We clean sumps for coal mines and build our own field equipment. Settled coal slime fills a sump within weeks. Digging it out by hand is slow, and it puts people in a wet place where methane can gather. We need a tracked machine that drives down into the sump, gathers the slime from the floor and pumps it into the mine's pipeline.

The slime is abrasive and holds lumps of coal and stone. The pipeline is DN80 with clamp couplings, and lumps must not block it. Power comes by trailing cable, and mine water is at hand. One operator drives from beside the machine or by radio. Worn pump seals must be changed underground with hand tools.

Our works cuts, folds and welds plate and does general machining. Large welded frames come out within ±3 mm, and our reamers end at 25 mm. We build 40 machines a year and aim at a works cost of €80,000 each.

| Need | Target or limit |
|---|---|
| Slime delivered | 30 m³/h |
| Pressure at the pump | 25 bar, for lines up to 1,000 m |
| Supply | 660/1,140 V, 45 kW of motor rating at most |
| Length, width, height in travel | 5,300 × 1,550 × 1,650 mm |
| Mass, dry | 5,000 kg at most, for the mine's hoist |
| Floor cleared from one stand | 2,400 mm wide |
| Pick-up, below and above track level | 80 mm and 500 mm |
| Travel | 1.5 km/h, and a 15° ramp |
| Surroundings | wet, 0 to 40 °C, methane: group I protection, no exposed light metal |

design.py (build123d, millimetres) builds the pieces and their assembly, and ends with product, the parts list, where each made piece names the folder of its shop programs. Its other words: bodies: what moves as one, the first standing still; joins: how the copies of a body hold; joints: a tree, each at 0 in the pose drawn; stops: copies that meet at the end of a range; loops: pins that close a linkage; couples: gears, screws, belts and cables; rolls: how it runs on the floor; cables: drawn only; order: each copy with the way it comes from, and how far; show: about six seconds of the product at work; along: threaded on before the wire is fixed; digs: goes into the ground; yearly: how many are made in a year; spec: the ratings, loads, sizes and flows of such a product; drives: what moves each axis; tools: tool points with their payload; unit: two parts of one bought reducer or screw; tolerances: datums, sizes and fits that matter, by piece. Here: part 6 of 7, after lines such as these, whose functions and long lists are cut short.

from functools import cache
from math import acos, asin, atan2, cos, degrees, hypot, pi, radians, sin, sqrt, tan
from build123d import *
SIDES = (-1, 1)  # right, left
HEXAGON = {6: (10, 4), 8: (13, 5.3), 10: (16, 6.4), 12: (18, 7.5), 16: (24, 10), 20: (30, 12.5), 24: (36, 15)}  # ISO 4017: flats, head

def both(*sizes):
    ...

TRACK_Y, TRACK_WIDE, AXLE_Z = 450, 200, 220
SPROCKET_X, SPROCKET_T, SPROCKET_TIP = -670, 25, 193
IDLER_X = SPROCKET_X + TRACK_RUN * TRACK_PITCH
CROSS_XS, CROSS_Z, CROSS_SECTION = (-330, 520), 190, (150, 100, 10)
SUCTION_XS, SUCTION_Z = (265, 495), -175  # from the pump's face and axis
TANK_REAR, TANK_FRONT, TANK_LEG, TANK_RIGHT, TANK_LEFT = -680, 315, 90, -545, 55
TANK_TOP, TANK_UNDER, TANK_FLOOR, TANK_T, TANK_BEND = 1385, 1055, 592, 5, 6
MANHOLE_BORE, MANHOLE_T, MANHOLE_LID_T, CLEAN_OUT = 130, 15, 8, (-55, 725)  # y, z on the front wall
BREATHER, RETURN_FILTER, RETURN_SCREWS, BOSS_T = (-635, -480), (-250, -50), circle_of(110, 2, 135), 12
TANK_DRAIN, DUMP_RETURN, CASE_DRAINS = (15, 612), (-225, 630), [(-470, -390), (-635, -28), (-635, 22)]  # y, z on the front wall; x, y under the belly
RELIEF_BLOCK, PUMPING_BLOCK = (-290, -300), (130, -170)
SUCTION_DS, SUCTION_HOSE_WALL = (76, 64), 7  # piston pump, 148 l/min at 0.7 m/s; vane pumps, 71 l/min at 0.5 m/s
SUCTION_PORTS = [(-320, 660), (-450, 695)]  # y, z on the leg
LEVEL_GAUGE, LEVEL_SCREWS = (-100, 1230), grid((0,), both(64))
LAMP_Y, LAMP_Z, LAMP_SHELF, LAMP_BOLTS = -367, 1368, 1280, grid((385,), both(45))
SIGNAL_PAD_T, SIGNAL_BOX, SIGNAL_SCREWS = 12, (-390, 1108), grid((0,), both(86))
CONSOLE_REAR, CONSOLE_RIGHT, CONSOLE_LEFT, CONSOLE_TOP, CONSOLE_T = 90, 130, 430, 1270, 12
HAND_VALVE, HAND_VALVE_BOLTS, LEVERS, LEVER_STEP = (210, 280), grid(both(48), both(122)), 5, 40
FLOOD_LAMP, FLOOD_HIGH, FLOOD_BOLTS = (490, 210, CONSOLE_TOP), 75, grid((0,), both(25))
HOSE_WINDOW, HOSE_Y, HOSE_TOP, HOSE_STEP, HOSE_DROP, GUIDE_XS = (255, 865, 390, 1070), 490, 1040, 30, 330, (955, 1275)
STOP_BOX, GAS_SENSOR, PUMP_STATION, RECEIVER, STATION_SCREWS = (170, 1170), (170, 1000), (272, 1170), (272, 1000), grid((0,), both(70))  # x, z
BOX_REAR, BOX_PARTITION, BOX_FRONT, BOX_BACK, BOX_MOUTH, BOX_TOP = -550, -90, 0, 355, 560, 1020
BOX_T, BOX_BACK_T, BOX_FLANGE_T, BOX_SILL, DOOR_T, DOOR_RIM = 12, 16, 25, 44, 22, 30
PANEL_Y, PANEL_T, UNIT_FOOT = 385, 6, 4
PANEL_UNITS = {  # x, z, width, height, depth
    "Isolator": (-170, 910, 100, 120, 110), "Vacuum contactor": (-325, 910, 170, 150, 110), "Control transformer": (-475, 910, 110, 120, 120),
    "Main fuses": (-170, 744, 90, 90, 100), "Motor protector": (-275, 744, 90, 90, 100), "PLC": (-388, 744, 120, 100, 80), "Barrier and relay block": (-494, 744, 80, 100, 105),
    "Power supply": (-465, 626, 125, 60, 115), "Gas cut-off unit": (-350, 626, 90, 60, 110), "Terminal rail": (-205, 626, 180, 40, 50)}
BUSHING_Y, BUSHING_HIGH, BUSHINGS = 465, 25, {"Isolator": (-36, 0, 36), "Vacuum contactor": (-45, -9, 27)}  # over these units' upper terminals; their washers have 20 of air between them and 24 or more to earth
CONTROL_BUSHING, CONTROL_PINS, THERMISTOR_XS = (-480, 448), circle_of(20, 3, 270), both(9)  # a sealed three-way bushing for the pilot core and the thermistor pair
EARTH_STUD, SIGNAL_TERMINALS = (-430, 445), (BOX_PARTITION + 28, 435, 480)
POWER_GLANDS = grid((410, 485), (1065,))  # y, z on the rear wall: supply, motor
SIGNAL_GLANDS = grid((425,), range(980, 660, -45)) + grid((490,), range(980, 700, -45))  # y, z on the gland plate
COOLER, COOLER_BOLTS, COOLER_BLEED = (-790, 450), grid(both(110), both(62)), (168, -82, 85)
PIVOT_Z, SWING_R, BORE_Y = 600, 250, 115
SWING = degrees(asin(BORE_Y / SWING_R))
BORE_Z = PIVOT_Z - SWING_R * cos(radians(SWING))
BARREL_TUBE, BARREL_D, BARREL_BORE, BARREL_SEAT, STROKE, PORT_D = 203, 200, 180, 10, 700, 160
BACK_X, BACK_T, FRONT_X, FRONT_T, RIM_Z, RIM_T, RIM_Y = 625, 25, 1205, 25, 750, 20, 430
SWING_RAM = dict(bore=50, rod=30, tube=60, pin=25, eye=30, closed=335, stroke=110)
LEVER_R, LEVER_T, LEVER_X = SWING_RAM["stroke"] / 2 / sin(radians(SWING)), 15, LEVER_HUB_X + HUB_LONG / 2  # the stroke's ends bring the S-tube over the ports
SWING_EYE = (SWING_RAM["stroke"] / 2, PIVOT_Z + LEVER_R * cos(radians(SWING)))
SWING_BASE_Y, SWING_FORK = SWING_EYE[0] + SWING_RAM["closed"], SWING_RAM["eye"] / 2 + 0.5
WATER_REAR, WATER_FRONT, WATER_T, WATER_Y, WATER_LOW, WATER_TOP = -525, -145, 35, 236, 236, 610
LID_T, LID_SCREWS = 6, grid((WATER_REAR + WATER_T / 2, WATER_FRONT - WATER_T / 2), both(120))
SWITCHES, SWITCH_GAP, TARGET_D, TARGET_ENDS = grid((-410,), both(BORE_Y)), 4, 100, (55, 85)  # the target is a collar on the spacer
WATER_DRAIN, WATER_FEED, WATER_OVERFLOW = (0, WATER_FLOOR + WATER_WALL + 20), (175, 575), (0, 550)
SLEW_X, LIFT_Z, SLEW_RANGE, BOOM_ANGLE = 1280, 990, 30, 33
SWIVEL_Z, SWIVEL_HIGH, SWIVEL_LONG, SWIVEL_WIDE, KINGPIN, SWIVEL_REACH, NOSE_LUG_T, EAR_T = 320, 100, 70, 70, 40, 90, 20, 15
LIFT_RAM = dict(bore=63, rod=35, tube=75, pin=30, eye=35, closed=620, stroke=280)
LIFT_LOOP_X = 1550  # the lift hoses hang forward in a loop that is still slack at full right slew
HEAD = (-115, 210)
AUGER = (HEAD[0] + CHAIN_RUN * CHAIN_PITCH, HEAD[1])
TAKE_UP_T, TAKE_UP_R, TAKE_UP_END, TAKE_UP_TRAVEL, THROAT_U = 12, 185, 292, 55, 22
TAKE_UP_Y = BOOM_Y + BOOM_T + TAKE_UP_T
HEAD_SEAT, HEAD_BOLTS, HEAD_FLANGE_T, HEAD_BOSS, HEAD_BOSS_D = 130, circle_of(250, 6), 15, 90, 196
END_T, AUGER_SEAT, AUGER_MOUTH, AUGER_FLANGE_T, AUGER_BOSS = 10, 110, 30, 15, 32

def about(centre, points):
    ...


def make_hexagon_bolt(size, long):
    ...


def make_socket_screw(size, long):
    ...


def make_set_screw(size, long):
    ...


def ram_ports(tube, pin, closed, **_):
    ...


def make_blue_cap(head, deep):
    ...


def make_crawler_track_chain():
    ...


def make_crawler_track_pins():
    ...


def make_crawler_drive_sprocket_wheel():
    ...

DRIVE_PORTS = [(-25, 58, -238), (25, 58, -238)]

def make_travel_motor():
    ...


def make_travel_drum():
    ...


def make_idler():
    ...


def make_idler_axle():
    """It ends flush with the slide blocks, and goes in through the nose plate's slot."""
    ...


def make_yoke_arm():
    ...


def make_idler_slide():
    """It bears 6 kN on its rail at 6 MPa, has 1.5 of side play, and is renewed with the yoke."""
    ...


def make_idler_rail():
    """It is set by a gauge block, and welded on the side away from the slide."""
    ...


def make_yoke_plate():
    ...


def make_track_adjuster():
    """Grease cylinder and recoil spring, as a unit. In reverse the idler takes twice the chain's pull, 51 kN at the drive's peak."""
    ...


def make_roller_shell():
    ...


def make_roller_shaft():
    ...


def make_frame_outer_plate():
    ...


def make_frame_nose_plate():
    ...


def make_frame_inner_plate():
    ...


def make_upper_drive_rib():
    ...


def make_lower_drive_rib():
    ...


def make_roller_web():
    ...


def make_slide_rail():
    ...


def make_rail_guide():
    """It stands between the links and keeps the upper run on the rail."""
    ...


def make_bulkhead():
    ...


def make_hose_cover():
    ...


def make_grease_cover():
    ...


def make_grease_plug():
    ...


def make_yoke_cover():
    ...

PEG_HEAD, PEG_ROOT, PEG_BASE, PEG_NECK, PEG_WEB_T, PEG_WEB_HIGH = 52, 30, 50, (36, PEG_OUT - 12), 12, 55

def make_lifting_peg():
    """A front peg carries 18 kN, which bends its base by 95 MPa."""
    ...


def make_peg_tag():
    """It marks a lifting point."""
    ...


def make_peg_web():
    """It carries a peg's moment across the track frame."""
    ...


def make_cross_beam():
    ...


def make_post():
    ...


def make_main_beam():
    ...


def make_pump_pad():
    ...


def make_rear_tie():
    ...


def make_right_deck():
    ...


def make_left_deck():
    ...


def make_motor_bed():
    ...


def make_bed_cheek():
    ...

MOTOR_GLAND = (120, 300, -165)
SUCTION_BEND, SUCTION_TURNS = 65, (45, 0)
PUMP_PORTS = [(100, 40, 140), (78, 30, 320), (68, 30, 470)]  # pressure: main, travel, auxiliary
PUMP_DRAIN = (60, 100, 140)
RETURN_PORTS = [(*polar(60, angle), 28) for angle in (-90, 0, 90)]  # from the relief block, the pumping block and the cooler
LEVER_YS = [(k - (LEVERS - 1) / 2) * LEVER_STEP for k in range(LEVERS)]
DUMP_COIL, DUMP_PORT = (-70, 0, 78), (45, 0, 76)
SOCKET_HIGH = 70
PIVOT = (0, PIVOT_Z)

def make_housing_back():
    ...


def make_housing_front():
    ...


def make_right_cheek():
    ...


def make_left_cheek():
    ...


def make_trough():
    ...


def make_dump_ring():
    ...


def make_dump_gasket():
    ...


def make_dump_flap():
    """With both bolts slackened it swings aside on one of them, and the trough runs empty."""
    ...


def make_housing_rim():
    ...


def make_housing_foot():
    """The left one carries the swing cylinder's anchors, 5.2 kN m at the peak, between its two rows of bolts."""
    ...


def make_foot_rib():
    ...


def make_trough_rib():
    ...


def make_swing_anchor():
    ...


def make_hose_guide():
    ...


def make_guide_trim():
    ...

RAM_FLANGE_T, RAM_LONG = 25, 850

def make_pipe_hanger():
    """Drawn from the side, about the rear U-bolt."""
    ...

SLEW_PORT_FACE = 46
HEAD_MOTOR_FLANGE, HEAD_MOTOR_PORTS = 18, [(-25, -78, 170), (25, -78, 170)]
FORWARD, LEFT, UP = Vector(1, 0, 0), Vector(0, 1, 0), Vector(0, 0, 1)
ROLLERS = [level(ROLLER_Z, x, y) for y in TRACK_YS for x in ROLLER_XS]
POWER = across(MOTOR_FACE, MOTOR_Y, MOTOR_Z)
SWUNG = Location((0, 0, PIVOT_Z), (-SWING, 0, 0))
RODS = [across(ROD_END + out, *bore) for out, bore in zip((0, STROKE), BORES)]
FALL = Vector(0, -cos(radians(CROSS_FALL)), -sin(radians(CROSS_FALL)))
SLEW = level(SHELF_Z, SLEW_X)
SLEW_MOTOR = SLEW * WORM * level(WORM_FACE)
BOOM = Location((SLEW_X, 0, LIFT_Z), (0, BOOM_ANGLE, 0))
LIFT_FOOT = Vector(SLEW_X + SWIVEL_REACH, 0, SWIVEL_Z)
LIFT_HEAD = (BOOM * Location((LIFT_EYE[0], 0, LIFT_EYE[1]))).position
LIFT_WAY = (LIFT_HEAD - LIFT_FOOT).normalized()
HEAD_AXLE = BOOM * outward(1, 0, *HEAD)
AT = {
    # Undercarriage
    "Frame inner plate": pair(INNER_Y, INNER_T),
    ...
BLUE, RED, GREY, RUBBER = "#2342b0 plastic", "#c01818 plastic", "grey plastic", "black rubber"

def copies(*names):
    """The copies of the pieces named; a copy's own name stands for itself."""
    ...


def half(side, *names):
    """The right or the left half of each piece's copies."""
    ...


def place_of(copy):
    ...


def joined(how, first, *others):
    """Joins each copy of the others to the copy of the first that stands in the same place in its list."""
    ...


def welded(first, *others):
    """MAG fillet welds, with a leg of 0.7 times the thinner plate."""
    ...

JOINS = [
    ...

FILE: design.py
    *welded("Boom floor", "Floor liner", "Discharge lip"), *welded("Lift saddle", "Boom floor", "Lift lug"), *welded("Shroud", "Centre pan", "Lip blade", "Shroud end", "Shroud rib"),
    *welded("Centre pan", "Boom floor", "Lip blade"), *welded("Anchor pad", "Anchor block"), *welded("Take-up plate", "Push block"),
    *welded("Take-up plate-2", "Torque post"), *joined("press", "Torque arm", "Torque bush"),
    *joined("press", "Pivot tube", "Boom bush"), *welded("Guard hood", "Guard cheek"),
    *welded("Right head housing", "Head flange-1"), *welded("Left head housing", "Head flange-2"), *welded("Auger housing", "Bolt guard"),
    # the hubs are bored and the stubs' journals ground once they are welded
    *welded("Wheel hub-1", "Scraper chain wheel-1"), *welded("Wheel hub-2", "Scraper chain wheel-2"),
    *welded("Auger tube", "Auger stub", "Scraper chain wheel-3", "Scraper chain wheel-4", "Left-hand flight", "Right-hand flight"),
    *joined("press", "Head shaft", "Head bearing inner"), *joined("press", "Auger stub", "Auger bearing inner"),
    *joined("press", "Right head housing", "Head seal-1"), *joined("press", "Left head housing", "Head seal-2", "Motor end seal"), *joined("press", "Auger housing", "Auger seal"),
]

NAMED_SIDES = (("right", -1, 1), ("left", 1, 2))
BOOM_NIPPLES = copies("Grease nipple")[:5]
BODIES = {
    "chassis": copies("Right deck"),
    **{f"{name} sprocket": half(side, "Crawler drive sprocket wheel", "Travel drum", "Sprocket bolt") for name, side, _ in NAMED_SIDES},
    **{f"{name} idler": half(side, "Idler") for name, side, _ in NAMED_SIDES},
    **{f"roller {k + 1}": [copy] for k, copy in enumerate(copies("Roller shell"))},
    "power shaft": copies("Motor rotor", "Motor hub", "Coupling spider", "Pump hub", "Motor hub screw", "Pump hub screw", "Pump shaft"),
    **{f"{name} piston": half(side, "Drive rod", "Piston spacer", "Piston stem", "Piston pin", "Piston core", "Piston cup", "Piston disc", "Piston bolt")
       + [f"{piece}-{2 * k + 5 + j}" for piece in ("Pin keeper", "Keeper bolt") for j in (0, 1)] for name, side, k in NAMED_SIDES},
    "s-tube": copies("S-tube", "Inlet neck", "Outlet journal", "Cutting ring", "Ring cushion", "Swing arm", "Swing rib", "Swing hub", "Swing shaft", "Shaft keeper", "Valve shim",
                     "Shaft bolt", "Swing lever", "Swing pin-2", "Pin keeper-2", "Keeper bolt-2"),
    "swing cylinder": copies("Swing cylinder"), "swing rod": copies("Swing rod"),
    "slew worm": copies("Slew worm"),
    "turntable": copies("Turntable", "Slew ring", "Boom lug", "Table bolt", "Boom pin", "Boom pin cap", "Pin keeper-6", "Keeper bolt-6"),
    "swivel": copies("Swivel block", "Swivel ear", "Lift pin-1", "Pin keeper-4", "Keeper bolt-4", "Grease nipple-6"),
    "lift cylinder": copies("Lift cylinder"), "lift rod": copies("Lift rod"),
    "boom": copies("Boom side", "Boom floor", "Floor liner", "Boom divider", "Pivot tube", "Boom bush", "Lift saddle", "Lift lug", "Discharge lip", "Shroud", "Centre pan", "Lip blade",
                   "Shroud end", "Shroud rib", "Anchor pad", "Anchor block", "Tie bar", "Tie boss", "Tie bar bolt", "Take-up plate", "Push block", "Take-up washer", "Take-up bolt", "Tension screw",
                   "Tension nut", "Lock nut", "Right head housing", "Left head housing", "Head flange", "Head bearing outer", "Head seal", "Head housing bolt", "Head cover",
                   "Head cover screw", "Head motor", "Head motor bolt", "Motor end seal", "Torque arm", "Torque post", "Torque bush", "Torque bolt",
                   "Auger housing", "Auger shim", "Bolt guard", "Auger bearing outer", "Auger seal", "Auger housing washer", "Auger housing bolt", "Auger cover",
                   "Auger gasket", "Auger cover screw", *BOOM_NIPPLES, "Scraper chain", "Scraper", "Scraper bolt", "Guard cheek", "Guard hood", "Guard screw", "Lift pin-2",
                   "Lift pin cap", "Pin keeper-5", "Keeper bolt-5"),
    "head shaft": copies("Head shaft", "Wheel key", "Wheel hub", "Wheel set screw", "Scraper chain wheel-1", "Scraper chain wheel-2", "Head bearing inner", "Head motor shaft"),
    "auger": copies("Auger tube", "Auger stub", "Scraper chain wheel-3", "Scraper chain wheel-4", "Left-hand flight", "Right-hand flight", "Auger bearing inner"),
}


def axis_of(place):
    return Plane(place).z_dir


def joint(name, kind, parent, at, axis, moves=None, **more):
    return dict(name=name, type=kind, on=parent, moves=moves or name, at=list(at), axis=list(axis), **more)


def lift_angle(length):
    """The lift joint's angle at which its cylinder has this length."""
    arm, post = LIFT_HEAD - BOOM.position, LIFT_FOOT - BOOM.position
    return arm.get_angle(post) - degrees(acos((arm.length ** 2 + post.length ** 2 - length ** 2) / (2 * arm.length * post.length)))


LIFT_ENDS = (LIFT_RAM["closed"], LIFT_RAM["closed"] + LIFT_RAM["stroke"])
LIFT_RANGE = [int(10 * lift_angle(length)) / 10 for length in reversed(LIFT_ENDS)]  # from end to end of the cylinder
SWING_RANGE = int(20 * SWING) / 10
HEAD_AT, AUGER_AT = [(BOOM * Location((u, 0, w))).position for u, w in (HEAD, AUGER)]
JOINTS = [
    *[joint(f"{name} track", "hinge", "chassis", (SPROCKET_X, side * TRACK_Y, AXLE_Z), LEFT, f"{name} sprocket") for name, side, _ in NAMED_SIDES],
    *[joint(f"{name} idler", "hinge", "chassis", (IDLER_X, side * TRACK_Y, AXLE_Z), LEFT) for name, side, _ in NAMED_SIDES],
    *[joint(f"roller {k + 1}", "hinge", "chassis", place.position, LEFT) for k, place in enumerate(ROLLERS)],
    joint("power shaft", "hinge", "chassis", POWER.position, FORWARD),
    joint("right piston", "slide", "chassis", RODS[0].position, FORWARD, range=[0, STROKE]),
    joint("left piston", "slide", "chassis", RODS[1].position, FORWARD, range=[-STROKE, 0]),
    joint("s-tube", "hinge", "chassis", (BACK_X, *PIVOT), FORWARD, range=[0, SWING_RANGE]),
    joint("swing cylinder", "hinge", "chassis", (LEVER_X, SWING_BASE_Y, SWING_EYE[1]), FORWARD),
    joint("swing rod", "slide", "swing cylinder", (LEVER_X, *SWING_EYE), -LEFT, range=[0, SWING_RAM["stroke"]]),
    joint("slew", "hinge", "chassis", SLEW.position, UP, "turntable", range=both(SLEW_RANGE)),
    joint("slew worm", "hinge", "chassis", SLEW_MOTOR.position, axis_of(SLEW_MOTOR)),
    joint("lift", "hinge", "turntable", BOOM.position, LEFT, "boom", range=LIFT_RANGE),
    joint("swivel", "hinge", "chassis", (SLEW_X, 0, SWIVEL_Z), UP),
    joint("lift cylinder", "hinge", "swivel", LIFT_FOOT, LEFT),
    joint("lift rod", "slide", "lift cylinder", LIFT_HEAD, LIFT_WAY, range=[round(length - (LIFT_HEAD - LIFT_FOOT).length, 1) for length in LIFT_ENDS]),
    joint("conveyor", "hinge", "boom", HEAD_AT, LEFT, "head shaft"),
    joint("auger", "hinge", "boom", AUGER_AT, LEFT),
]


def put(way, travel, *names):
    return {"put": copies(*names), "from": list(way), "travel": travel}


def led(name, *moves):
    """One copy, by several straight moves from its place outward."""
    return {"put": [name], "path": [list(move) for move in moves]}


def sideways(name, travel, centre):
    """Each copy comes in across the axis through centre, then along its own."""
    def away(copy):
        return (place_of(copy).position - centre.position).project_to_plane(Plane((0, 0, 0), z_dir=axis_of(centre))).normalized()
    return [led(copy, axis_of(place_of(copy)) * travel, away(copy) * 90) for copy in copies(name)]


def one_by_one(way, travel, *names):
    return [put(way, travel, copy) for copy in copies(*names)]


def axial(travel, *names):
    """Puts each copy in along its own axis, as a screw goes: those that point one way share a step."""
    ways = {}
    for copy in copies(*names):
        ways.setdefault(tuple(round(v, 6) + 0 for v in axis_of(place_of(copy))), []).append(copy)
    return [put(way, travel, *group) for way, group in ways.items()]


def singly(travel, *names):
    """As axial, where there is no room for more than one at a time."""
    return [step for copy in copies(*names) for step in axial(travel, copy)]


def from_sides(travel, *names):
    """Puts the pieces on from the right, one after the other, then from the left."""
    return [put(LEFT * side, travel, *half(side, name)) for side in SIDES for name in names]


def group(name, first, *steps):
    return {"group": name, "steps": [{"put": copies(*first) if isinstance(first, list) else copies(first)}, *steps]}


ALONG, ABOVE = Plane(BOOM).x_dir, Plane(BOOM).z_dir
MOUTH = ALONG * cos(radians(AUGER_MOUTH)) + ABOVE * sin(radians(AUGER_MOUTH))
HEAD_KEY = Plane(HEAD_AXLE).x_dir

def track_unit(name, side, k):
    out = LEFT * side
    return [
        *[put(-UP, 150, shaft, shell) for shaft, shell in zip(half(side, "Roller shaft"), half(side, "Roller shell"))],
        *axial(120, *half(side, "Roller bolt")),
        group(f"{name} yoke", f"Yoke plate-{k}", put(FORWARD, 50, *half(side, "Yoke arm")), *[put(LEFT * way, 30, copy) for way, copy in zip(SIDES, half(side, "Idler slide"))],
              put(-FORWARD, 50, f"Track adjuster-{k}"), *axial(40, *half(side, "Yoke bolt")), put(FORWARD, 400, f"Idler-{k}")),
        put(FORWARD, 900, f"@{name} yoke"), *axial(35, *half(side, "Adjuster bolt")),
        put(out, 250, f"Idler axle-{k}"), *axial(200, *half(side, "Axle set screw")),
        put(out, 400, f"Travel motor-{k}", f"Travel drum-{k}"), {"put": half(side, "Drive bolt"), "path": [list(-out * 200), list(UP * 600)]},
        put(out, 200, f"Crawler drive sprocket wheel-{k}"), *axial(150, *half(side, "Sprocket bolt")),
        {"put": [f"Crawler track chain-{k}", f"Crawler track pins-{k}"], "in_place": "wound"}]  # it is drawn round and closed with its last pin


def pinned(pin, keeper, travel):
    """A pin, then its keeper and bolt from the other side."""
    return [put(-axis_of(place_of(pin)), travel, pin), *axial(30, f"Pin keeper-{keeper}"), *axial(30, f"Keeper bolt-{keeper}")]


def clamped(index):
    halves = [f"Pipe clamp half-{2 * index + k}" for k in (1, 2)]
    return [*[put(Plane(place_of(copy)).y_dir, 80, copy) for copy in halves], *axial(40, *[f"Clamp bolt-{2 * index + k}" for k in (1, 2)])]


def pipe_spool(name, first, *pieces):
    """A pipe is welded up from one end: pieces are (copy, the way it comes from)."""
    return group(name, first, *[put(way, 50, copy) for copy, way in pieces])


# Every bolt goes in with medium thread lock, and each weldment is painted before anything is fitted to it.
# Wet and oily flanges without a gasket, and the wear plate's screws, are bedded in sealant that isn't drawn
ORDER = [
    # Chassis
    {"put": copies("Frame inner plate-1")}, put(LEFT, 50, "Cross beam"), put(LEFT, 50, "Frame inner plate-2"), put(FORWARD, 400, "Pump pad"),
    *from_sides(200, "Roller web", "Bulkhead", "Slide rail", "Rail guide", "Peg web", "Frame outer plate", "Frame nose plate", "Lifting peg"), put(FORWARD, 300, "Idler rail"),
    put(UP, 200, "Post"), put(-FORWARD, 700, "Upper drive rib", "Lower drive rib"), put(UP, 50, "Main beam"), put(-FORWARD, 50, "Rear tie"), put(UP, 50, "Right deck", "Left deck"),
    put(UP, 50, "Bed cheek"), put(UP, 50, "Motor bed"), put(-LEFT, 200, "Pipe hanger"),
    *[step for unit in NAMED_SIDES for step in track_unit(*unit)],
    *from_sides(120, "Hose cover", "Grease cover", "Yoke cover", "Grease plug", "Cover screw", "Peg cap", "Peg tag"),

    # Sludge pump
    group("s-tube", "S-tube", put(-FORWARD, 50, "Inlet neck"), put(FORWARD, 50, "Outlet journal"), put(-FORWARD, 100, "Swing arm"), put(-FORWARD, 100, "Swing hub-1"),
          *[put(Plane(SWUNG).y_dir * side, 100, f"Swing rib-{k}") for _, side, k in NAMED_SIDES], put(-FORWARD, 50, "Ring cushion"), put(-FORWARD, 50, "Cutting ring")),
    group("swing bearing", "Swing bearing", put(-FORWARD, 110, "Swing bush"), put(FORWARD, 30, "Swing seal"), *axial(20, "Grease nipple-7", "Thrust pin")),
    group("swing lever", "Swing hub-2", put(-FORWARD, 50, "Swing lever-1"), put(FORWARD, 50, "Swing lever-2")),
    group("outlet bearing", "Outlet bearing", put(FORWARD, 100, "Outlet flange"), put(FORWARD, 50, "Pipe collar-9"), put(-FORWARD, 90, "Outlet seal"), put(-FORWARD, 90, "Outlet bush"),
          *axial(20, "Bush keeper"), *axial(20, "Outlet wiper"), *axial(30, "Bush keeper screw"), *axial(20, "Grease nipple-8")),
    group("water box", "Water box wall", put(FORWARD, 50, "Water box front"), put(-FORWARD, 50, "Water box back"), *from_sides(50, "Water box foot", "Water box rib"),
          *[put(-FORWARD, 1000, barrel, rod) for barrel, rod in zip(copies("Drive cylinder"), copies("Drive rod"))], *axial(60, "Drive cylinder bolt"),
          *axial(20, "Bonded seal-5"), *axial(30, "Drain plug-1"), put(FORWARD, 300, "Piston spacer"), put(FORWARD, 250, "Piston stem"),
          *[step for k, pin in enumerate(copies("Piston pin")) for step in pinned(pin, k + 7, 75)],
          *[put(FORWARD, 250, piece) for piece in ("Piston core", "Piston cup", "Piston disc", "Piston bolt")], put(FORWARD, 900, "Port seal-5", "Port seal-6")),
    group("valve housing", "Housing back", put(FORWARD, 50, "Trough"), *axial(50, "Dump ring"), put(-LEFT, 50, "Right cheek"), put(LEFT, 50, "Left cheek"), put(FORWARD, 50, "Housing front"),
          put(UP, 50, "Housing rim"), *from_sides(200, "Trough rib"), put(-FORWARD, 50, "Housing foot"), put(-FORWARD, 200, "Foot rib"), put(UP, 250, "Swing anchor"),
          put(FORWARD, 150, "Nose lug"), put(FORWARD, 150, "Cross strut"), put(LEFT, 100, "Hose guide"), {"put": copies("Guide trim"), "in_place": "opened"},
          *[led(f"Port seal-{k}", FORWARD * 100, UP * 550) for k in (1, 2)], put(-FORWARD, 30, "Port seal-3", "Port seal-4")),
    group("sludge pump", "@valve housing", {"put": copies("Wear plate"), "path": [list(FORWARD * 60), list(UP * 550)]}, *axial(50, "Wear plate screw"), put(UP, 550, "@s-tube"),
          put(FORWARD, 450, "@outlet bearing"), *axial(50, "Outlet bolt"), put(-FORWARD, 320, "Swing shaft"), put(-FORWARD, 220, "@swing bearing"),
          *axial(40, "Swing bearing bolt"), put(-FORWARD, 100, "Thrust washer"), put(-FORWARD, 120, "@swing lever"), *one_by_one(-FORWARD, 20, "Valve shim"),
          *axial(15, "Shaft keeper"), *axial(60, "Shaft bolt"),
          put(-FORWARD, 50, "Tie rod"), put(-FORWARD, 50, "Delivery cylinder"), put(-FORWARD, 900, "@water box"),
          put(-FORWARD, 40, *copies("Bonded seal")[:4]), *axial(40, "Tie rod nut"),
          put(UP, 50, "Water box lid"), *axial(30, "Lid bolt"), *axial(220, "Stroke switch"),
          put(UP, 150, "Swing cylinder", "Swing rod"), *pinned("Swing pin-1", 1, 80), *pinned("Swing pin-2", 2, 80)),
    put(UP, 700, "@sludge pump"), put(-LEFT, 100, "Pump shim-1"), put(LEFT, 100, "Pump shim-2"), put(-UP, 80, "Pump shim-3", "Pump shim-4"),
    *axial(20, "Housing foot washer", "Pump washer"), *axial(60, "Pump foot bolt", "Housing foot bolt", "Pump pad bolt"),
    *axial(20, "Dump gasket"), *axial(20, "Dump flap"), *axial(35, "Dump bolt"),

    # Left deck
    put(UP, 100, "Cooler"), *[{"put": [f"Stand bolt-{k}", f"Stand bolt-{k + 2}"], "path": [list(UP * 27), list(LEFT * side * 60)]} for _, side, k in NAMED_SIDES],
    put(UP, 100, "Supply socket"), *singly(27, "Stand bolt-7", "Stand bolt-8"),
    group("control box", "Control box", put(LEFT, 300, *PANEL_UNITS), *axial(260, "Panel screw"), put(FORWARD, 30, "Gland plate"), put(UP, 30, "Terminal lid"),
          *axial(30, "Chamber screw", "Signal gland")),
    put(UP, 900, "@control box"), *axial(40, "Box bolt"), put(UP, 600, "Earth washer"), *axial(600, "Earth screw"), *axial(30, "Power gland"),
    {"put": copies("Box door", "Isolator handle"), "path": [list(UP * 40), list(LEFT * 100)]}, *axial(45, "Door screw"),
    # Power unit
    group("bell housing", "Bell motor flange", put(FORWARD, 50, "Bell barrel"), put(FORWARD, 200, "Bell rib"), put(FORWARD, 50, "Bell pump flange")),
    group("oil pumps", "@bell housing", put(FORWARD, 100, "Pump stack", "Pump shaft"), *sideways("Pump bolt", 36, POWER),
          put(-FORWARD, 250, "Pump hub"), *axial(150, "Pump hub screw")),
    group("power unit", ["Motor stator", "Motor rotor"], put(FORWARD, 150, "Motor hub"), *axial(50, "Motor hub screw"), put(FORWARD, 50, "Coupling spider"),
          put(FORWARD, 200, "@oil pumps"), *singly(65, "Bell bolt"), *sideways("Bell nut", 20, POWER), *axial(40, "Window plug")),
    put(UP, 300, "@power unit"), *singly(55, "Motor foot bolt"),

    # Tank and console
    group("tank", "Tank base", put(UP, 50, "Tank belly"), put(FORWARD, 50, "Tank floor"), put(UP, 50, "Tank baffle"), put(-FORWARD, 60, "Suction nipple", "Vane pump nipple"),
          put(UP, 900, "Tank hood"), *from_sides(50, "Tank side", "Plinth plate"), put(-FORWARD, 60, "Hose nipple"),
          *axial(50, "Manhole ring", "Block pad", "Breather boss", "Drain boss", "Filter ring", "Gauge pad"), put(FORWARD, 50, "Lamp shelf", "Signal pad"), put(LEFT, 50, "Tank stay", "Filter pad"), put(-UP, 50, "Stay foot"),
          put(UP, 50, "Console"), put(UP, 50, "Console top"), {"put": copies("Window trim"), "in_place": "opened"}, put(-LEFT, 20, "Data plate", "Circuit plate", "Approval plate"),
          *[led(copy, FORWARD * 30, (0, CLEAN_OUT[0] - y, CLEAN_OUT[1] - z), FORWARD * 220) for copy, (y, z) in zip(copies("Vane pump strainer", "Suction strainer"), SUCTION_PORTS[::-1])],
          *axial(20, "Manhole gasket", "Bonded seal-6"), *axial(30, "Manhole lid", "Drain plug-2"), *axial(30, "Manhole bolt")),
    put(UP, 900, "@tank"), *singly(35, "Base bolt"),
    *axial(30, "Breather"), put(UP, 250, "Return filter"), *axial(30, "Return filter bolt"),
    *axial(30, "Level gauge"), *axial(30, "Level gauge bolt"),  # the gauge's own bolts are hollow and have sealing washers
    put(UP, 50, "Relief block", "Pumping block"), *axial(40, "Block bolt"),
    put(UP, 100, "Head lamp", "Head lamp bezel"), *singly(18, "Lamp bolt"), put(FORWARD, 50, "Signal box", "Right stop button"), put(FORWARD, 50, "Camera", "Camera window"),
    *axial(30, "Signal screw"), put(UP, 50, "Hand valve"), *axial(30, "Valve bolt", "Pressure gauge"),
    put(LEFT, 50, "Stop box", "Left stop button"), put(LEFT, 50, "Gas sensor", "Pump station", "Radio receiver"), *axial(30, "Station screw"),
    put(LEFT, 200, "Accumulator", "Pressure filter"), *singly(27, "Stand bolt-9", "Stand bolt-10"),
    *[led(f"Stand bolt-{k}", UP * 27, FORWARD * 90, LEFT * 300) for k in (5, 6)],

    # Hopper and discharge pipe
    group("hopper", "Hopper base", put(UP, 50, "Hopper back"), put(-LEFT, 50, "Right hopper side"), put(LEFT, 50, "Left hopper side"),
          put(UP, 50, "Hopper back rim"), put(UP, 50, "Hopper side rim")),
    group("grate", "Grate", *from_sides(50, "Grate side"), put(-FORWARD, 50, "Grate end-1"), put(FORWARD, 50, "Grate end-2")),
    put(UP, 300, "@grate"), *axial(40, "Grate screw"), put(UP, 700, "@hopper"), *singly(35, "Hopper bolt"),
    put(UP, 50, "Flood lamp", "Flood lamp glass"), *axial(30, "Flood lamp bolt"),
    pipe_spool("outlet bend", "Pipe collar-1", ("Outlet stub", FORWARD), ("Pipe elbow-1", FORWARD), ("Cross pipe", FALL), ("Pipe collar-2", FALL)),
    pipe_spool("side bend", "Pipe collar-3", ("Pipe elbow-2", FALL), ("Pipe collar-4", -FORWARD)),
    pipe_spool("short pipe", "Pipe collar-5", ("Short pipe", -FORWARD), ("Pipe collar-6", -FORWARD)),
    pipe_spool("long pipe", "Pipe collar-7", ("Long pipe", -FORWARD), ("Pipe collar-8", -FORWARD)),
    put(FORWARD, 100, "Side strut"), *axial(40, "Strut bolt"),
    put(FORWARD, 30, "Pipe gasket-1"), put(FORWARD, 200, "@outlet bend"), *clamped(0), put(FALL, 30, "Pipe gasket-2"), put(FALL, 100, "@side bend"), *clamped(1),
    put(-LEFT, 150, "Pipe gasket-3"), put(-LEFT, 200, "@short pipe"), *clamped(2), put(-LEFT, 150, "Pipe gasket-4"), put(-LEFT, 200, "@long pipe"), *clamped(3),
    *[put(-Plane(place_of(copy)).y_dir, 130, copy) for copy in copies("U-bolt")], *axial(25, "U-bolt nut"),

    # Turntable
    group("shelf", "Shelf", put(UP, 50, "Slew stop")),
    group("slew drive", ["Slew housing", "Slew ring", "Slew motor", "Slew worm"], *axial(30, "Slew motor screw"), put(-UP, 120, "@shelf"), *axial(50, "Slew bolt")),
    put(UP, 100, "@slew drive"), *axial(50, "Shelf bolt"),
    group("turntable", "Turntable", put(UP, 50, "Boom lug")), put(UP, 100, "@turntable"), *axial(50, "Table bolt"),
    group("swivel", "Swivel block", put(FORWARD, 50, "Swivel ear"), *axial(20, "Grease nipple-6")), put(FORWARD, 150, "@swivel"), *pinned("Kingpin-1", 3, 160),

    # Boom
    *[group(f"{name} head wheel", f"Wheel hub-{k}", put(LEFT * side, 60, f"Scraper chain wheel-{k}")) for name, side, k in NAMED_SIDES],
    group("head shaft", "Head shaft", put(HEAD_KEY, 30, "Wheel key"), *[put(LEFT * side, 220, f"@{name} head wheel") for name, side, _ in NAMED_SIDES], *axial(30, "Wheel set screw")),
    group("auger", "Auger tube", put(-LEFT, 600, "Scraper chain wheel-3"), put(LEFT, 600, "Scraper chain wheel-4"), *from_sides(80, "Auger stub"),
          *one_by_one(-LEFT, 550, "Left-hand flight"), *one_by_one(LEFT, 550, "Right-hand flight")),
    group("scraper line", "Scraper chain", *[put(Plane(place_of(copy)).y_dir, 110, copy) for copy in copies("Scraper")], *axial(25, "Scraper bolt")),
    # each housing takes its bearing and then its seal, flush with its mouth, on the bench; it goes on by a tube that presses on the inner ring
    *[group(f"{name} head housing", f"{name.title()} head housing", put(LEFT * side, 100, f"Head flange-{k}"),
            put(-LEFT * side, 100, f"Head bearing inner-{k}", f"Head bearing outer-{k}"), put(-LEFT * side, 30, f"Head seal-{k}")) for name, side, k in NAMED_SIDES],
    *[group(f"{name} auger housing", f"Auger housing-{k}", put(LEFT * side, 30, *half(side, "Bolt guard")),
            put(-LEFT * side, 60, f"Auger bearing inner-{k}", f"Auger bearing outer-{k}"), put(-LEFT * side, 30, f"Auger seal-{k}")) for name, side, k in NAMED_SIDES],
    group("conveyor motor", "Torque arm", *axial(40, "Torque bush"), put(LEFT, 140, "Head motor", "Head motor shaft"), *axial(50, "Head motor bolt")),
    group("guard", "Guard hood", *from_sides(50, "Guard cheek")),
    *[group(f"{name} take-up", f"Take-up plate-{k}", put(LEFT * side, 50, f"Push block-{k}", *["Torque post"] * (side > 0))) for name, side, k in NAMED_SIDES],
    group("boom", "Boom side-1", put(LEFT, 50, "Boom floor"), put(ABOVE, 30, "Floor liner"), put(LEFT, 50, "Boom divider", "Tie bar"), put(LEFT, 50, "Discharge lip"), put(LEFT, 50, "Lift saddle"), put(LEFT, 50, "Boom side-2"),
          put(LEFT, 400, "Pivot tube"), put(-ABOVE, 50, "Lift lug"), put(-ABOVE, 80, "Centre pan"), *from_sides(50, "Shroud", "Shroud end"), put(-ALONG, 300, "Shroud rib"),
          put(ALONG, 100, "Lip blade"), *from_sides(80, "Anchor pad", "Anchor block", "Tie boss"), *from_sides(80, "Boom bush", "Tie bar bolt"),
          led("@head shaft", ALONG * THROAT_U, ABOVE * 400), put(-LEFT, 150, "@right take-up"), put(LEFT, 150, "@left take-up"),
          *axial(20, "Take-up washer"), *axial(40, "Take-up bolt"),
          put(MOUTH, 400, "@auger"), *singly(60, "Auger shim"),
          *[put(LEFT * side, 120, f"@{name} {shaft} housing") for name, side, _ in NAMED_SIDES for shaft in ("head", "auger")],
          *axial(20, "Auger housing washer"), *axial(40, "Head housing bolt", "Auger housing bolt"), *axial(30, "Motor end seal"),
          *axial(20, "Auger gasket"), *axial(30, "Head cover", "Auger cover"), *axial(30, "Head cover screw", "Auger cover screw", *BOOM_NIPPLES),
          put(LEFT, 140, "@conveyor motor"), *axial(60, "Torque bolt"),
          *from_sides(60, "Tension nut"), put(ALONG, 320, "Tension screw"), put(ALONG, 200, "Lock nut"),
          {"put": ["@scraper line"], "in_place": "threaded"},  # it is drawn round and closed at a pair of connectors
          put(ABOVE, 300, "@guard"), *axial(30, "Guard screw")),
    put(UP, 500, "@boom"), *pinned("Boom pin-1", 6, 450),
    put(LEFT.cross(LIFT_WAY), 200, "Lift cylinder", "Lift rod"), *pinned("Lift pin-1", 4, 90), *pinned("Lift pin-2", 5, 90), put(-LEFT, 30, "Lift pin cap", "Boom pin cap"),
]


# The trailing cable, the cooler's water hoses and the delivery line belong to the mine.

def run(d, *corners, finish=RUBBER):
    """A hose or cable, bent round each corner at three diameters or more. A corner is a point of the chassis, or (body, point)."""
    bodies = [corner[0] if len(tuple(corner)) == 2 else "chassis" for corner in corners]
    points = [Vector(corner[1] if len(tuple(corner)) == 2 else corner) for corner in corners]
    legs = [b - a for a, b in zip(points, points[1:])]
    needs = [0, *[tan(radians(a.get_angle(b)) / 2) for a, b in zip(legs, legs[1:])], 0]
    room = [leg.length / (a + b) if a + b else 0 for leg, a, b in zip(legs, needs, needs[1:])]
    through = [(bodies[0], points[0], legs[0])]
    for k in range(1, len(legs)):
        reach = needs[k] * min(room[k - 1], room[k], (3.4 if bodies[k] == "chassis" else 8) * d)
        through += [(bodies[k], points[k] + leg.normalized() * way * reach, leg) for way, leg in zip(SIDES, legs[k - 1:k + 1])]
    through.append((bodies[-1], points[-1], legs[-1]))
    through = [a for a, b in zip(through, through[1:]) if (a[1] - b[1]).length > 1] + through[-1:]
    return {"d": d, "finish": finish, "through": [[body, list(point), list(leg.normalized())] for body, point, leg in through]}


def at_copy(copy, *point):
    """A point of a copy, in the machine."""
    return (place_of(copy) * Location(point)).position


def on_boom(u, y, w):
    return "boom", (BOOM * Location((u, y, w))).position


def valve_port(section, end):
    """Sections from the right: right track, left track, slew, conveyor, lift."""
    return Vector(HAND_VALVE[0] + 20 * end, HAND_VALVE[1] + LEVER_YS[section], CONSOLE_TOP)


def forward_hose(section, end, d, *rest):
    """Down from the hand valve, out of the console's window and along the hopper through the first guide."""
    port, z = valve_port(section, end), HOSE_TOP - HOSE_STEP * (2 * section - 4 + (end < 0))
    low = z - HOSE_DROP
    return run(d, port, (port.X, port.Y, z), (430, port.Y, z), (430, HOSE_Y + 30, z - 20), (620, HOSE_Y + 10, z - 130), (900, HOSE_Y, low), *[
        (corner, HOSE_Y, low) if isinstance(corner, int) else corner for corner in rest])


def travel_hose(side, end):
    port, z = valve_port(side > 0, end), 710 - 35 * side - 15 * end
    motor = Vector(SPROCKET_X + 25 * end, side * (TRACK_Y + DRIVE_PORTS[0][2]), AXLE_Z + DRIVE_PORTS[0][1])
    lane = 165 + 25 * side
    turn = [(motor.X, lane, z), (motor.X, motor.Y, z)] if side < 0 else [(motor.X - 20, lane, z), (motor.X, motor.Y, 420)]
    return run(22, port, (port.X, port.Y, z), (-150, port.Y, z), (-400, lane, z), *turn, motor)


def case_drain(side, end):
    port = Vector(SPROCKET_X, side * (TRACK_Y + DRIVE_PORTS[0][2] - 17), AXLE_Z)
    return run(12, port, (port.X, end.Y, port.Z), (port.X, end.Y, 870), end - UP * 90, end)


def slew_hose(end):
    return forward_hose(2, end, 16, 1030, at_copy("Slew motor-1", 190, 12 * end + 5, 120), at_copy("Slew motor-1", SLEW_PORT_FACE, 12 * end + 5, 120))


def conveyor_hose(end):
    x, w, y = HEAD_MOTOR_PORTS[end < 0]
    u, w, y, lane = HEAD[0] - x, HEAD[1] + w, TAKE_UP_Y + HEAD_BOSS + y, 35 + 15 * end
    return forward_hose(3, end, 22, 1370 - 14 * end, (1530 - 14 * end, 470 + 16 * end, 840), on_boom(150, 320 + 16 * end, lane), on_boom(u, y, lane), on_boom(u, y, w))


def lift_hose(end):
    ports = ram_ports(**LIFT_RAM)
    (x, y, _), base = ports[end < 0], ports[0][0]
    barrel = [(base, 190, 0)] if end > 0 else [(base + 40, 190, -30), (base + 110, y + 55, 0), (x, y + 55, 0)]
    return forward_hose(4, end, 16, LIFT_LOOP_X - 15 + 15 * end, (LIFT_LOOP_X + 20 * end, 420, SWIVEL_Z + 80 + 15 * end),
                        *[("lift cylinder", at_copy("Lift cylinder-1", *p)) for p in (*barrel, (x, y, 0))])


def swing_hose(index, x, y, z):
    port = at_copy("Swing cylinder-1", *ram_ports(**SWING_RAM)[index])
    return run(16, (x, y, BLOCK_Z - 4), (DOWN_X, y, BLOCK_Z - 4), (DOWN_X, y, z), (DOWN_X, port.Y, z), ("swing cylinder", port))


def drive_hose(side):
    x, z, end = PUMPING_BLOCK[0] + 6 - 16 * side, 832 + 17 * side, Vector(WATER_REAR - RAM_LONG + 40, side * BORE_Y, BORE_Z + 62)
    return run(28, (x, PUMPING_BLOCK[1] + 65, BLOCK_Z), (x, GAP_Y, BLOCK_Z), (x, GAP_Y, z), (-800, GAP_Y, z), (-1100, end.Y, 600), (end.X, end.Y, 600), end)


BLOCK_Z, DOWN_X, GAP_Y = TANK_TOP + 40, TANK_FRONT + 65, (TANK_LEFT + CONSOLE_RIGHT) / 2
MAIN_PORT, TRAVEL_PORT, SWING_PORT = [at_copy("Pump stack-1", *port) for port in PUMP_PORTS]
SUCTION_WAYS = [Vector(cos(radians(turn)), sin(radians(turn)), 0) for turn in SUCTION_TURNS]
SUCTION_ENDS = [at_copy("Pump stack-1", 0, SUCTION_Z, z) + way * SUCTION_BEND for z, way in zip(SUCTION_XS, SUCTION_WAYS)]
NIPPLES = [at_copy(copy, 0, 0, 0) for copy in copies("Hose nipple", "Suction nipple", "Vane pump nipple")]
CASE_ENDS = [Vector(x, y, TANK_UNDER - MANHOLE_T) for x, y in CASE_DRAINS]
FILTER_OUT, FILTER_IN = [at_copy("Pressure filter-1", x, 0, 45) for x in both(45)]
COOLER_OUT, COOLER_IN = [at_copy("Cooler-1", x, 0, 170) for x in both(90)]
CHARGE_IN, CHARGE_OUT = [at_copy("Accumulator-1", x, 0, 45) for x in both(45)]
DUMP_OUT, BLEED_OUT = at_copy("Accumulator-1", *DUMP_PORT), at_copy("Cooler-1", *COOLER_BLEED)
VALVE_IN, VALVE_OUT = [Vector(HAND_VALVE[0], HAND_VALVE[1] + y, CONSOLE_TOP) for y in both(114)]
ROD_PORTS = [at_copy(copy, 0, 62, -110) for copy in copies("Drive cylinder")]
FROM_RELIEF, FROM_PUMPING, RETURN_PORT = [at_copy("Return filter-1", *port) for port in RETURN_PORTS]
RELIEF_FACE, PUMPING_FACE = RELIEF_BLOCK[1] + 60, PUMPING_BLOCK[0] - 72
HOSES = [
    run(36, NIPPLES[0], NIPPLES[0] + (-110, -40, 0), NIPPLES[0] + (-200, -125, -115), NIPPLES[1] + (-110, -70, -10), NIPPLES[1], finish="#34353b plastic"),
    run(SUCTION_DS[0] + 2 * SUCTION_HOSE_WALL, SUCTION_ENDS[0], SUCTION_ENDS[0] + SUCTION_WAYS[0] * 119, NIPPLES[2] - FORWARD * 80, NIPPLES[2]),
    run(SUCTION_DS[1] + 2 * SUCTION_HOSE_WALL, SUCTION_ENDS[1], NIPPLES[3]),
    # The piston pump works the sludge pump
    run(28, MAIN_PORT, (MAIN_PORT.X, 170, MAIN_PORT.Z), (-330, 170, BLOCK_Z), (-330, RELIEF_FACE, BLOCK_Z)),
    run(28, (RELIEF_BLOCK[0] + 72, RELIEF_BLOCK[1], BLOCK_Z), (-130, RELIEF_BLOCK[1], BLOCK_Z), (-40, -198, BLOCK_Z), (PUMPING_FACE, -198, BLOCK_Z)),
    *[drive_hose(side) for side in SIDES],
    run(28, ROD_PORTS[0], *[port + UP * 130 for port in ROD_PORTS], ROD_PORTS[1]),
    # Both blocks return through the filter, and the piston units' cases drain to the tank
    run(28, (FROM_RELIEF.X, RELIEF_FACE, BLOCK_Z), FROM_RELIEF),
    run(28, (PUMPING_FACE, -142, BLOCK_Z), (-30, -142, BLOCK_Z), (-115, FROM_PUMPING.Y, BLOCK_Z), FROM_PUMPING),
    run(16, at_copy("Pump stack-1", *PUMP_DRAIN), CASE_ENDS[0]), *[case_drain(side, end) for side, end in zip(SIDES, CASE_ENDS[1:])],
    # The small vane pump charges the accumulator that throws the S-tube over; then its priority valve adds its oil to the large one's
    run(16, SWING_PORT, (SWING_PORT.X, 300, SWING_PORT.Z), (SWING_PORT.X, 300, CHARGE_IN.Z), (65, 300, CHARGE_IN.Z), (65, CHARGE_IN.Y, CHARGE_IN.Z), CHARGE_IN),
    run(16, CHARGE_OUT, (DOWN_X, CHARGE_OUT.Y, CHARGE_OUT.Z), (DOWN_X, CHARGE_OUT.Y, 800), (DOWN_X, -141, 800), (DOWN_X, -141, BLOCK_Z - 4), (PUMPING_BLOCK[0] + 72, -141, BLOCK_Z - 4)),
    run(16, DUMP_OUT, DUMP_OUT + FORWARD * 45, (DOWN_X + 25, CONSOLE_LEFT + 10, DUMP_OUT.Z), (DOWN_X + 25, *DUMP_RETURN), (TANK_FRONT + MANHOLE_T, *DUMP_RETURN)),  # its relief and dump valve
    swing_hose(1, PUMPING_BLOCK[0] + 105, PUMPING_BLOCK[1], SWING_EYE[1]), swing_hose(0, PUMPING_BLOCK[0] + 72, -199, 670),
    # The large vane pump feeds the hand valve, whose return is cooled and filtered
    run(22, TRAVEL_PORT, (TRAVEL_PORT.X, FILTER_IN.Y, TRAVEL_PORT.Z), (TRAVEL_PORT.X, FILTER_IN.Y, FILTER_IN.Z), FILTER_IN),
    run(22, FILTER_OUT, FILTER_OUT + FORWARD * 60, (60, VALVE_IN.Y, 1150), VALVE_IN - UP * 120, VALVE_IN),
    run(28, VALVE_OUT, VALVE_OUT - UP * 140, (20, VALVE_OUT.Y, 1130), (-90, COOLER_IN.Y, 1230), (COOLER_IN.X, COOLER_IN.Y, 1230), COOLER_IN),
    run(28, COOLER_OUT, COOLER_OUT + UP * 620, (RETURN_PORT.X - 60, 330, RETURN_PORT.Z - 60), RETURN_PORT + LEFT * 220, RETURN_PORT),
    # A trickle of the cooler's water keeps the water box full; slime at the overflow shows a worn cup
    run(16, BLEED_OUT, (BLEED_OUT.X, WATER_FEED[0], BLEED_OUT.Z), (WATER_REAR - 45, *WATER_FEED), (WATER_REAR, *WATER_FEED)),
    run(22, (WATER_REAR, *WATER_OVERFLOW), (WATER_REAR - 70, *WATER_OVERFLOW), (WATER_REAR - 70, WATER_OVERFLOW[0], CROSS_Z)),
    *[travel_hose(side, end) for side in SIDES for end in SIDES],
    *[hose(end) for hose in (slew_hose, conveyor_hose, lift_hose) for end in SIDES],
]


def signal(index, out, *corners):
    """From a gland on the control box's gland plate, forward as far as out, and on."""
    y, z = SIGNAL_GLANDS[index]
    return run(9, (BOX_FRONT - 12, y, z), (out, y, z), *[(out, corner, z) if isinstance(corner, int) else corner for corner in corners])


def to_tank_front(index, *corners):
    z, y = SIGNAL_GLANDS[index][1], TANK_LEFT + 16
    return signal(index, 72, y, (TANK_FRONT + 16, y, z), *corners)


def terminal(name, x, z):
    """A point on a panel unit's terminal step: x along the machine, z = -1 below or 1 above."""
    unit_x, unit_z, _, high, deep = PANEL_UNITS[name]
    return Vector(unit_x + x, PANEL_Y + deep - 18, unit_z + z * (high / 2 - 7))


def link(d, start, end, low=0, finish="#b5241c plastic"):
    """A wire that arches between two terminals, behind the door."""
    return run(d, start, (start.X, BOX_MOUTH - 6 - low, start.Z), (end.X, BOX_MOUTH - 6 - low, end.Z), end, finish=finish)


def phase(gland, name, k):
    """A power cable's core to its bushing in the terminal chamber, and the lead from under that down into the unit's upper terminal."""
    end, start = terminal(name, BUSHINGS[name][k], 1), gland + FORWARD * CABLE_IN + LEFT * 8 * (1 - k)
    stud, high = Vector(end.X, BUSHING_Y, BOX_TOP + BUSHING_HIGH), BOX_TOP + BUSHING_HIGH + 28 + 8 * k
    return [run(7, start, (stud.X - 60, start.Y, high), (stud.X, stud.Y, high), stud), run(7, (end.X, BUSHING_Y, BOX_TOP - BOX_T), (end.X, BUSHING_Y, end.Z + 7))]


def earth_core(gland):
    start, stud = gland + FORWARD * CABLE_IN + UP * 8, Vector(*EARTH_STUD, BOX_TOP + BUSHING_HIGH)
    return run(6, start, start + FORWARD * 30 + UP * 24, (stud.X, stud.Y, start.Z + 24), stud, finish=EARTH)


def control_core(gland, k, end):
    """A power cable's pilot or thermistor core to its pin of the control bushing, and the lead from under that to a terminal."""
    x, y = about(CONTROL_BUSHING, CONTROL_PINS)[k]
    start, under, front = gland + FORWARD * CABLE_IN + LEFT * (8 * k - 12 if k else 0) - UP * 6, BOX_TOP - BOX_T - 14 - 5 * k, BOX_MOUTH - 10 - 5 * k
    return [run(3, start, (x, y, start.Z + 6), (x, y, BOX_TOP + BUSHING_HIGH), finish=BLUE),
            run(3, (x, y, BOX_TOP - BOX_T), (x, y, under), (x, front, under), (end.X, front, end.Z), end, finish=BLUE)]


CABLE_IN = 35  # of the sheath, past the chamber's outer face
EARTH, EARTH_HEADS = "#86b321 plastic", [at_copy(copy, 0, 0, HEXAGON[8][1]) for copy in copies("Earth screw")]
SUPPLY_GLAND, MOTOR_LEAD = [Vector(BOX_REAR, *at) for at in POWER_GLANDS]
SOCKET_END, MOTOR_BOX = at_copy("Supply socket-1", 85, 0, SOCKET_HIGH), at_copy("Motor stator-1", *MOTOR_GLAND)
THERMISTOR_ENDS = [at_copy("Motor protector-1", x, 0, PANEL_UNITS["Motor protector"][4]) for x in THERMISTOR_XS]
WIRING = [
    run(26, SOCKET_END, SOCKET_END + FORWARD * 105, SUPPLY_GLAND - FORWARD * 125, SUPPLY_GLAND + FORWARD * CABLE_IN),
    run(26, MOTOR_LEAD + FORWARD * CABLE_IN, MOTOR_LEAD - FORWARD * 240, MOTOR_BOX + LEFT * 200, MOTOR_BOX),
    to_tank_front(0, (TANK_FRONT + 16, -270, 980), (TANK_FRONT + 16, -270, LAMP_Z), (TANK_FRONT + 35, LAMP_Y + 56, LAMP_Z)),
    to_tank_front(1, (TANK_FRONT + 16, -250, 935), (TANK_FRONT + 45, -350, 935), (TANK_FRONT + 45, -350, SIGNAL_BOX[1] - 67)),
    to_tank_front(2, (TANK_FRONT + 16, -300, 890), (TANK_FRONT + 52, -540, 890), (TANK_FRONT + 52, -565, 1080), at_copy("Camera-1", -28, -32, 40)),
    signal(3, 50, 365, (50, 365, TANK_TOP + 7), (50, -50, TANK_TOP + 7), (30, PUMPING_BLOCK[1], TANK_TOP + 97), at_copy("Pumping block-1", -53, 0, 85)),
    signal(4, 50, 350, (50, 350, 1300), (-90, 85, 1300), (-90, 85, TANK_TOP + 7), (-90, -328, TANK_TOP + 7), at_copy("Relief block-1", 135, -28, 24), at_copy("Relief block-1", 105, -28, 24)),
    signal(5, 50, 335, (50, 335, 1080), (TANK_REAR - 40, 335, 1080), (TANK_REAR - BOSS_T - 10, LEVEL_GAUGE[0], 1080), at_copy("Level gauge-1", 0, -82, 8)),
    *[signal(6 + k, 50, 320 + 12 * k, (-100, 320 + 12 * k, 790), (x + 40 - 40 * k, 320 + 12 * k, 790), (x, y, 790), (x, y, WATER_TOP + LID_T + 35)) for k, (x, y) in enumerate(SWITCHES)],
    signal(8, 53, (53, 490, CONSOLE_TOP + 40), (HAND_VALVE[0], 490, CONSOLE_TOP + 40), at_copy("Hand valve-1", 0, 108, 40)),
    signal(9, 67, (67, 490, CONSOLE_TOP + 15), (360, 490, CONSOLE_TOP + 15), at_copy("Flood lamp-1", -130, 0, FLOOD_HIGH), at_copy("Flood lamp-1", -47, 0, FLOOD_HIGH)),
    signal(10, 80, at_copy("Stop box-1", 90, 0, 30), at_copy("Stop box-1", 45, 0, 30)),
    signal(11, 91, at_copy("Gas sensor-1", 79, 0, 20), at_copy("Gas sensor-1", 50, 0, 20)),
    signal(12, 103, (103, 490, 1080), (PUMP_STATION[0] + 22, 462, 1080), at_copy("Pump station-1", -22, -52.5, 32)),
    signal(13, 114, (114, 480, 915), (RECEIVER[0] + 22, 475, 915), at_copy("Radio receiver-1", -22, -52.5, 28)),
    signal(14, 90, at_copy("Accumulator-1", -110, 0, DUMP_COIL[2]), at_copy("Accumulator-1", *DUMP_COIL)),
    # In the terminal chambers
    *[run(4, (BOX_FRONT - BOX_T, y, z), (SIGNAL_TERMINALS[0], min(max(y, SIGNAL_TERMINALS[1] + 8), SIGNAL_TERMINALS[2] - 8), z), finish=BLUE) for y, z in SIGNAL_GLANDS],
    *[wire for gland, name in zip((SUPPLY_GLAND, MOTOR_LEAD), BUSHINGS) for k in range(3) for wire in phase(gland, name, k)],
    *control_core(SUPPLY_GLAND, 0, terminal("Gas cut-off unit", 9, 1)), *[wire for k, end in enumerate(THERMISTOR_ENDS) for wire in control_core(MOTOR_LEAD, k + 1, end)],
    earth_core(SUPPLY_GLAND), earth_core(MOTOR_LEAD), run(6, EARTH_HEADS[0], *[head + UP * 60 for head in EARTH_HEADS], EARTH_HEADS[1], finish=EARTH),
    # In the main chamber
    run(9, (BOX_PARTITION - BOX_T, 470, 660), terminal("Terminal rail", 72, 1) + LEFT * 53, terminal("Terminal rail", 72, 1), finish=BLUE),
    *[link(7, terminal("Isolator", 18 * k - 18, -1), terminal("Main fuses", 18 * k - 27, 1), 30, RUBBER) for k in range(3)],
    *[link(7, terminal("Main fuses", 18 * k - 27, -1), terminal("Motor protector", 27 - 18 * k, -1), 46 - 12 * k, RUBBER) for k in range(3)],
    *[link(7, terminal("Motor protector", 18 * k - 9, 1), terminal("Vacuum contactor", 18 * k + 27, -1), 30, RUBBER) for k in range(3)],
    link(3, terminal("Motor protector", -27, 1), terminal("Control transformer", 36, -1)), link(3, terminal("Control transformer", 0, -1), terminal("Terminal rail", -72, 1), 6, EARTH),
    link(3, terminal("Control transformer", -36, -1), terminal("Power supply", -45, 1), 12),
    link(3, terminal("Power supply", 45, 1), terminal("PLC", -27, -1), 36), link(3, terminal("Power supply", -9, 1), terminal("Barrier and relay block", 9, -1), 36),
    link(3, terminal("Barrier and relay block", 27, 1), terminal("Vacuum contactor", -63, -1), 24), link(3, terminal("PLC", -45, 1), terminal("Barrier and relay block", 9, 1), 44),
    link(6, terminal("PLC", 45, -1), terminal("Terminal rail", -54, 1), 60), link(6, terminal("Barrier and relay block", 27, -1), terminal("Terminal rail", -72, -1), 18),
    link(6, terminal("Motor protector", -27, -1), terminal("Terminal rail", -18, 1), 48),
    link(3, terminal("Power supply", 27, -1), terminal("Gas cut-off unit", -27, -1), 30), link(3, terminal("Gas cut-off unit", -27, 1), terminal("Barrier and relay block", -9, -1), 26),
    link(4, terminal("Gas cut-off unit", 27, 1), terminal("Terminal rail", -36, 1), 40, BLUE), link(3, terminal("Gas cut-off unit", 27, -1), terminal("Terminal rail", -54, -1), 40, EARTH),
]


if __name__ == "__main__":
    assembly = Compound(children=[
        *[at * make_frame_inner_plate() for at in AT["Frame inner plate"]],  # Frame inner plate
        *[at * make_frame_outer_plate() for at in AT["Frame outer plate"]],  # Frame outer plate
        *[at * make_frame_nose_plate() for at in AT["Frame nose plate"]],  # Frame nose plate
        *[at * make_roller_web() for at in AT["Roller web"]],  # Roller web
        *[at * make_slide_rail() for at in AT["Slide rail"]],  # Slide rail
        *[at * make_rail_guide() for at in AT["Rail guide"]],  # Rail guide
        *[at * make_idler_rail() for at in AT["Idler rail"]],  # Idler rail
        *[at * make_bulkhead() for at in AT["Bulkhead"]],  # Bulkhead
        *[at * make_peg_web() for at in AT["Peg web"]],  # Peg web
        *[at * make_lifting_peg() for at in AT["Lifting peg"]],  # Lifting peg
        *[at * make_blue_cap(PEG_HEAD, 11) for at in AT["Peg cap"]],  # Peg cap
        *[at * make_peg_tag() for at in AT["Peg tag"]],  # Peg tag
        *[at * make_cross_beam() for at in AT["Cross beam"]],  # Cross beam
        *[at * make_post() for at in AT["Post"]],  # Post

        *[at * make_upper_drive_rib() for at in AT["Upper drive rib"]],  # Upper drive rib
        *[at * make_lower_drive_rib() for at in AT["Lower drive rib"]],  # Lower drive rib
        *[at * make_main_beam() for at in AT["Main beam"]],  # Main beam
        *[at * make_pump_pad() for at in AT["Pump pad"]],  # Pump pad
        *[at * make_rear_tie() for at in AT["Rear tie"]],  # Rear tie
        *[at * make_right_deck() for at in AT["Right deck"]],  # Right deck
        *[at * make_left_deck() for at in AT["Left deck"]],  # Left deck
        *[at * make_bed_cheek() for at in AT["Bed cheek"]],  # Bed cheek
        *[at * make_motor_bed() for at in AT["Motor bed"]],  # Motor bed
        *[at * make_pipe_hanger() for at in AT["Pipe hanger"]],  # Pipe hanger
        *[at * make_roller_shaft() for at in AT["Roller shaft"]],  # Roller shaft
        *[at * make_roller_shell() for at in AT["Roller shell"]],  # Roller shell
        *[at * make_hexagon_bolt(12, 35) for at in AT["Roller bolt"]],  # Roller bolt
        *[at * make_track_adjuster() for at in AT["Track adjuster"]],  # Track adjuster
        *[at * make_hexagon_bolt(12, 30) for at in AT["Adjuster bolt"]],  # Adjuster bolt
        *[at * make_yoke_plate() for at in AT["Yoke plate"]],  # Yoke plate
        *[at * make_yoke_arm() for at in AT["Yoke arm"]],  # Yoke arm
        *[at * make_idler_slide() for at in AT["Idler slide"]],  # Idler slide
        *[at * make_hexagon_bolt(12, 35) for at in AT["Yoke bolt"]],  # Yoke bolt
        *[at * make_idler() for at in AT["Idler"]],  # Idler
        *[at * make_idler_axle() for at in AT["Idler axle"]],  # Idler axle
        *[at * make_set_screw(10, 20) for at in AT["Axle set screw"]],  # Axle set screw
        *[at * make_travel_motor() for at in AT["Travel motor"]],  # Travel motor
        *[at * make_travel_drum() for at in AT["Travel drum"]],  # Travel drum
        *[at * make_hexagon_bolt(12, 30) for at in AT["Drive bolt"]],  # Drive bolt
        *[at * make_crawler_drive_sprocket_wheel() for at in AT["Crawler drive sprocket wheel"]],  # Crawler drive sprocket wheel
        *[at * make_socket_screw(12, 40) for at in AT["Sprocket bolt"]],  # Sprocket bolt
        *[at * make_crawler_track_chain() for at in AT["Crawler track chain"]],  # Crawler track chain
        *[at * make_crawler_track_pins() for at in AT["Crawler track pins"]],  # Crawler track pins
        *[at * make_hose_cover() for at in AT["Hose cover"]],  # Hose cover
        *[at * make_grease_cover() for at in AT["Grease cover"]],  # Grease cover
        *[at * make_yoke_cover() for at in AT["Yoke cover"]],  # Yoke cover
        *[at * make_grease_plug() for at in AT["Grease plug"]],  # Grease plug
        *[at * make_socket_screw(8, 12) for at in AT["Cover screw"]],  # Cover screw
        *[at * make_housing_back() for at in AT["Housing back"]],  # Housing back
        *[at * make_trough() for at in AT["Trough"]],  # Trough
        *[at * make_dump_ring() for at in AT["Dump ring"]],  # Dump ring
        *[at * make_dump_gasket() for at in AT["Dump gasket"]],  # Dump gasket
        *[at * make_dump_flap() for at in AT["Dump flap"]],  # Dump flap
        *[at * make_hexagon_bolt(16, 30) for at in AT["Dump bolt"]],  # Dump bolt
        *[at * make_right_cheek() for at in AT["Right cheek"]],  # Right cheek
        *[at * make_left_cheek() for at in AT["Left cheek"]],  # Left cheek
        *[at * make_housing_front() for at in AT["Housing front"]],  # Housing front
        *[at * make_housing_rim() for at in AT["Housing rim"]],  # Housing rim
        *[at * make_housing_foot() for at in AT["Housing foot"]],  # Housing foot
        *[at * make_foot_rib() for at in AT["Foot rib"]],  # Foot rib
        *[at * make_trough_rib() for at in AT["Trough rib"]],  # Trough rib
        *[at * make_swing_anchor() for at in AT["Swing anchor"]],  # Swing anchor
        *[at * make_hose_guide() for at in AT["Hose guide"]],  # Hose guide
        *[at * make_guide_trim() for at in AT["Guide trim"]],  # Guide trim
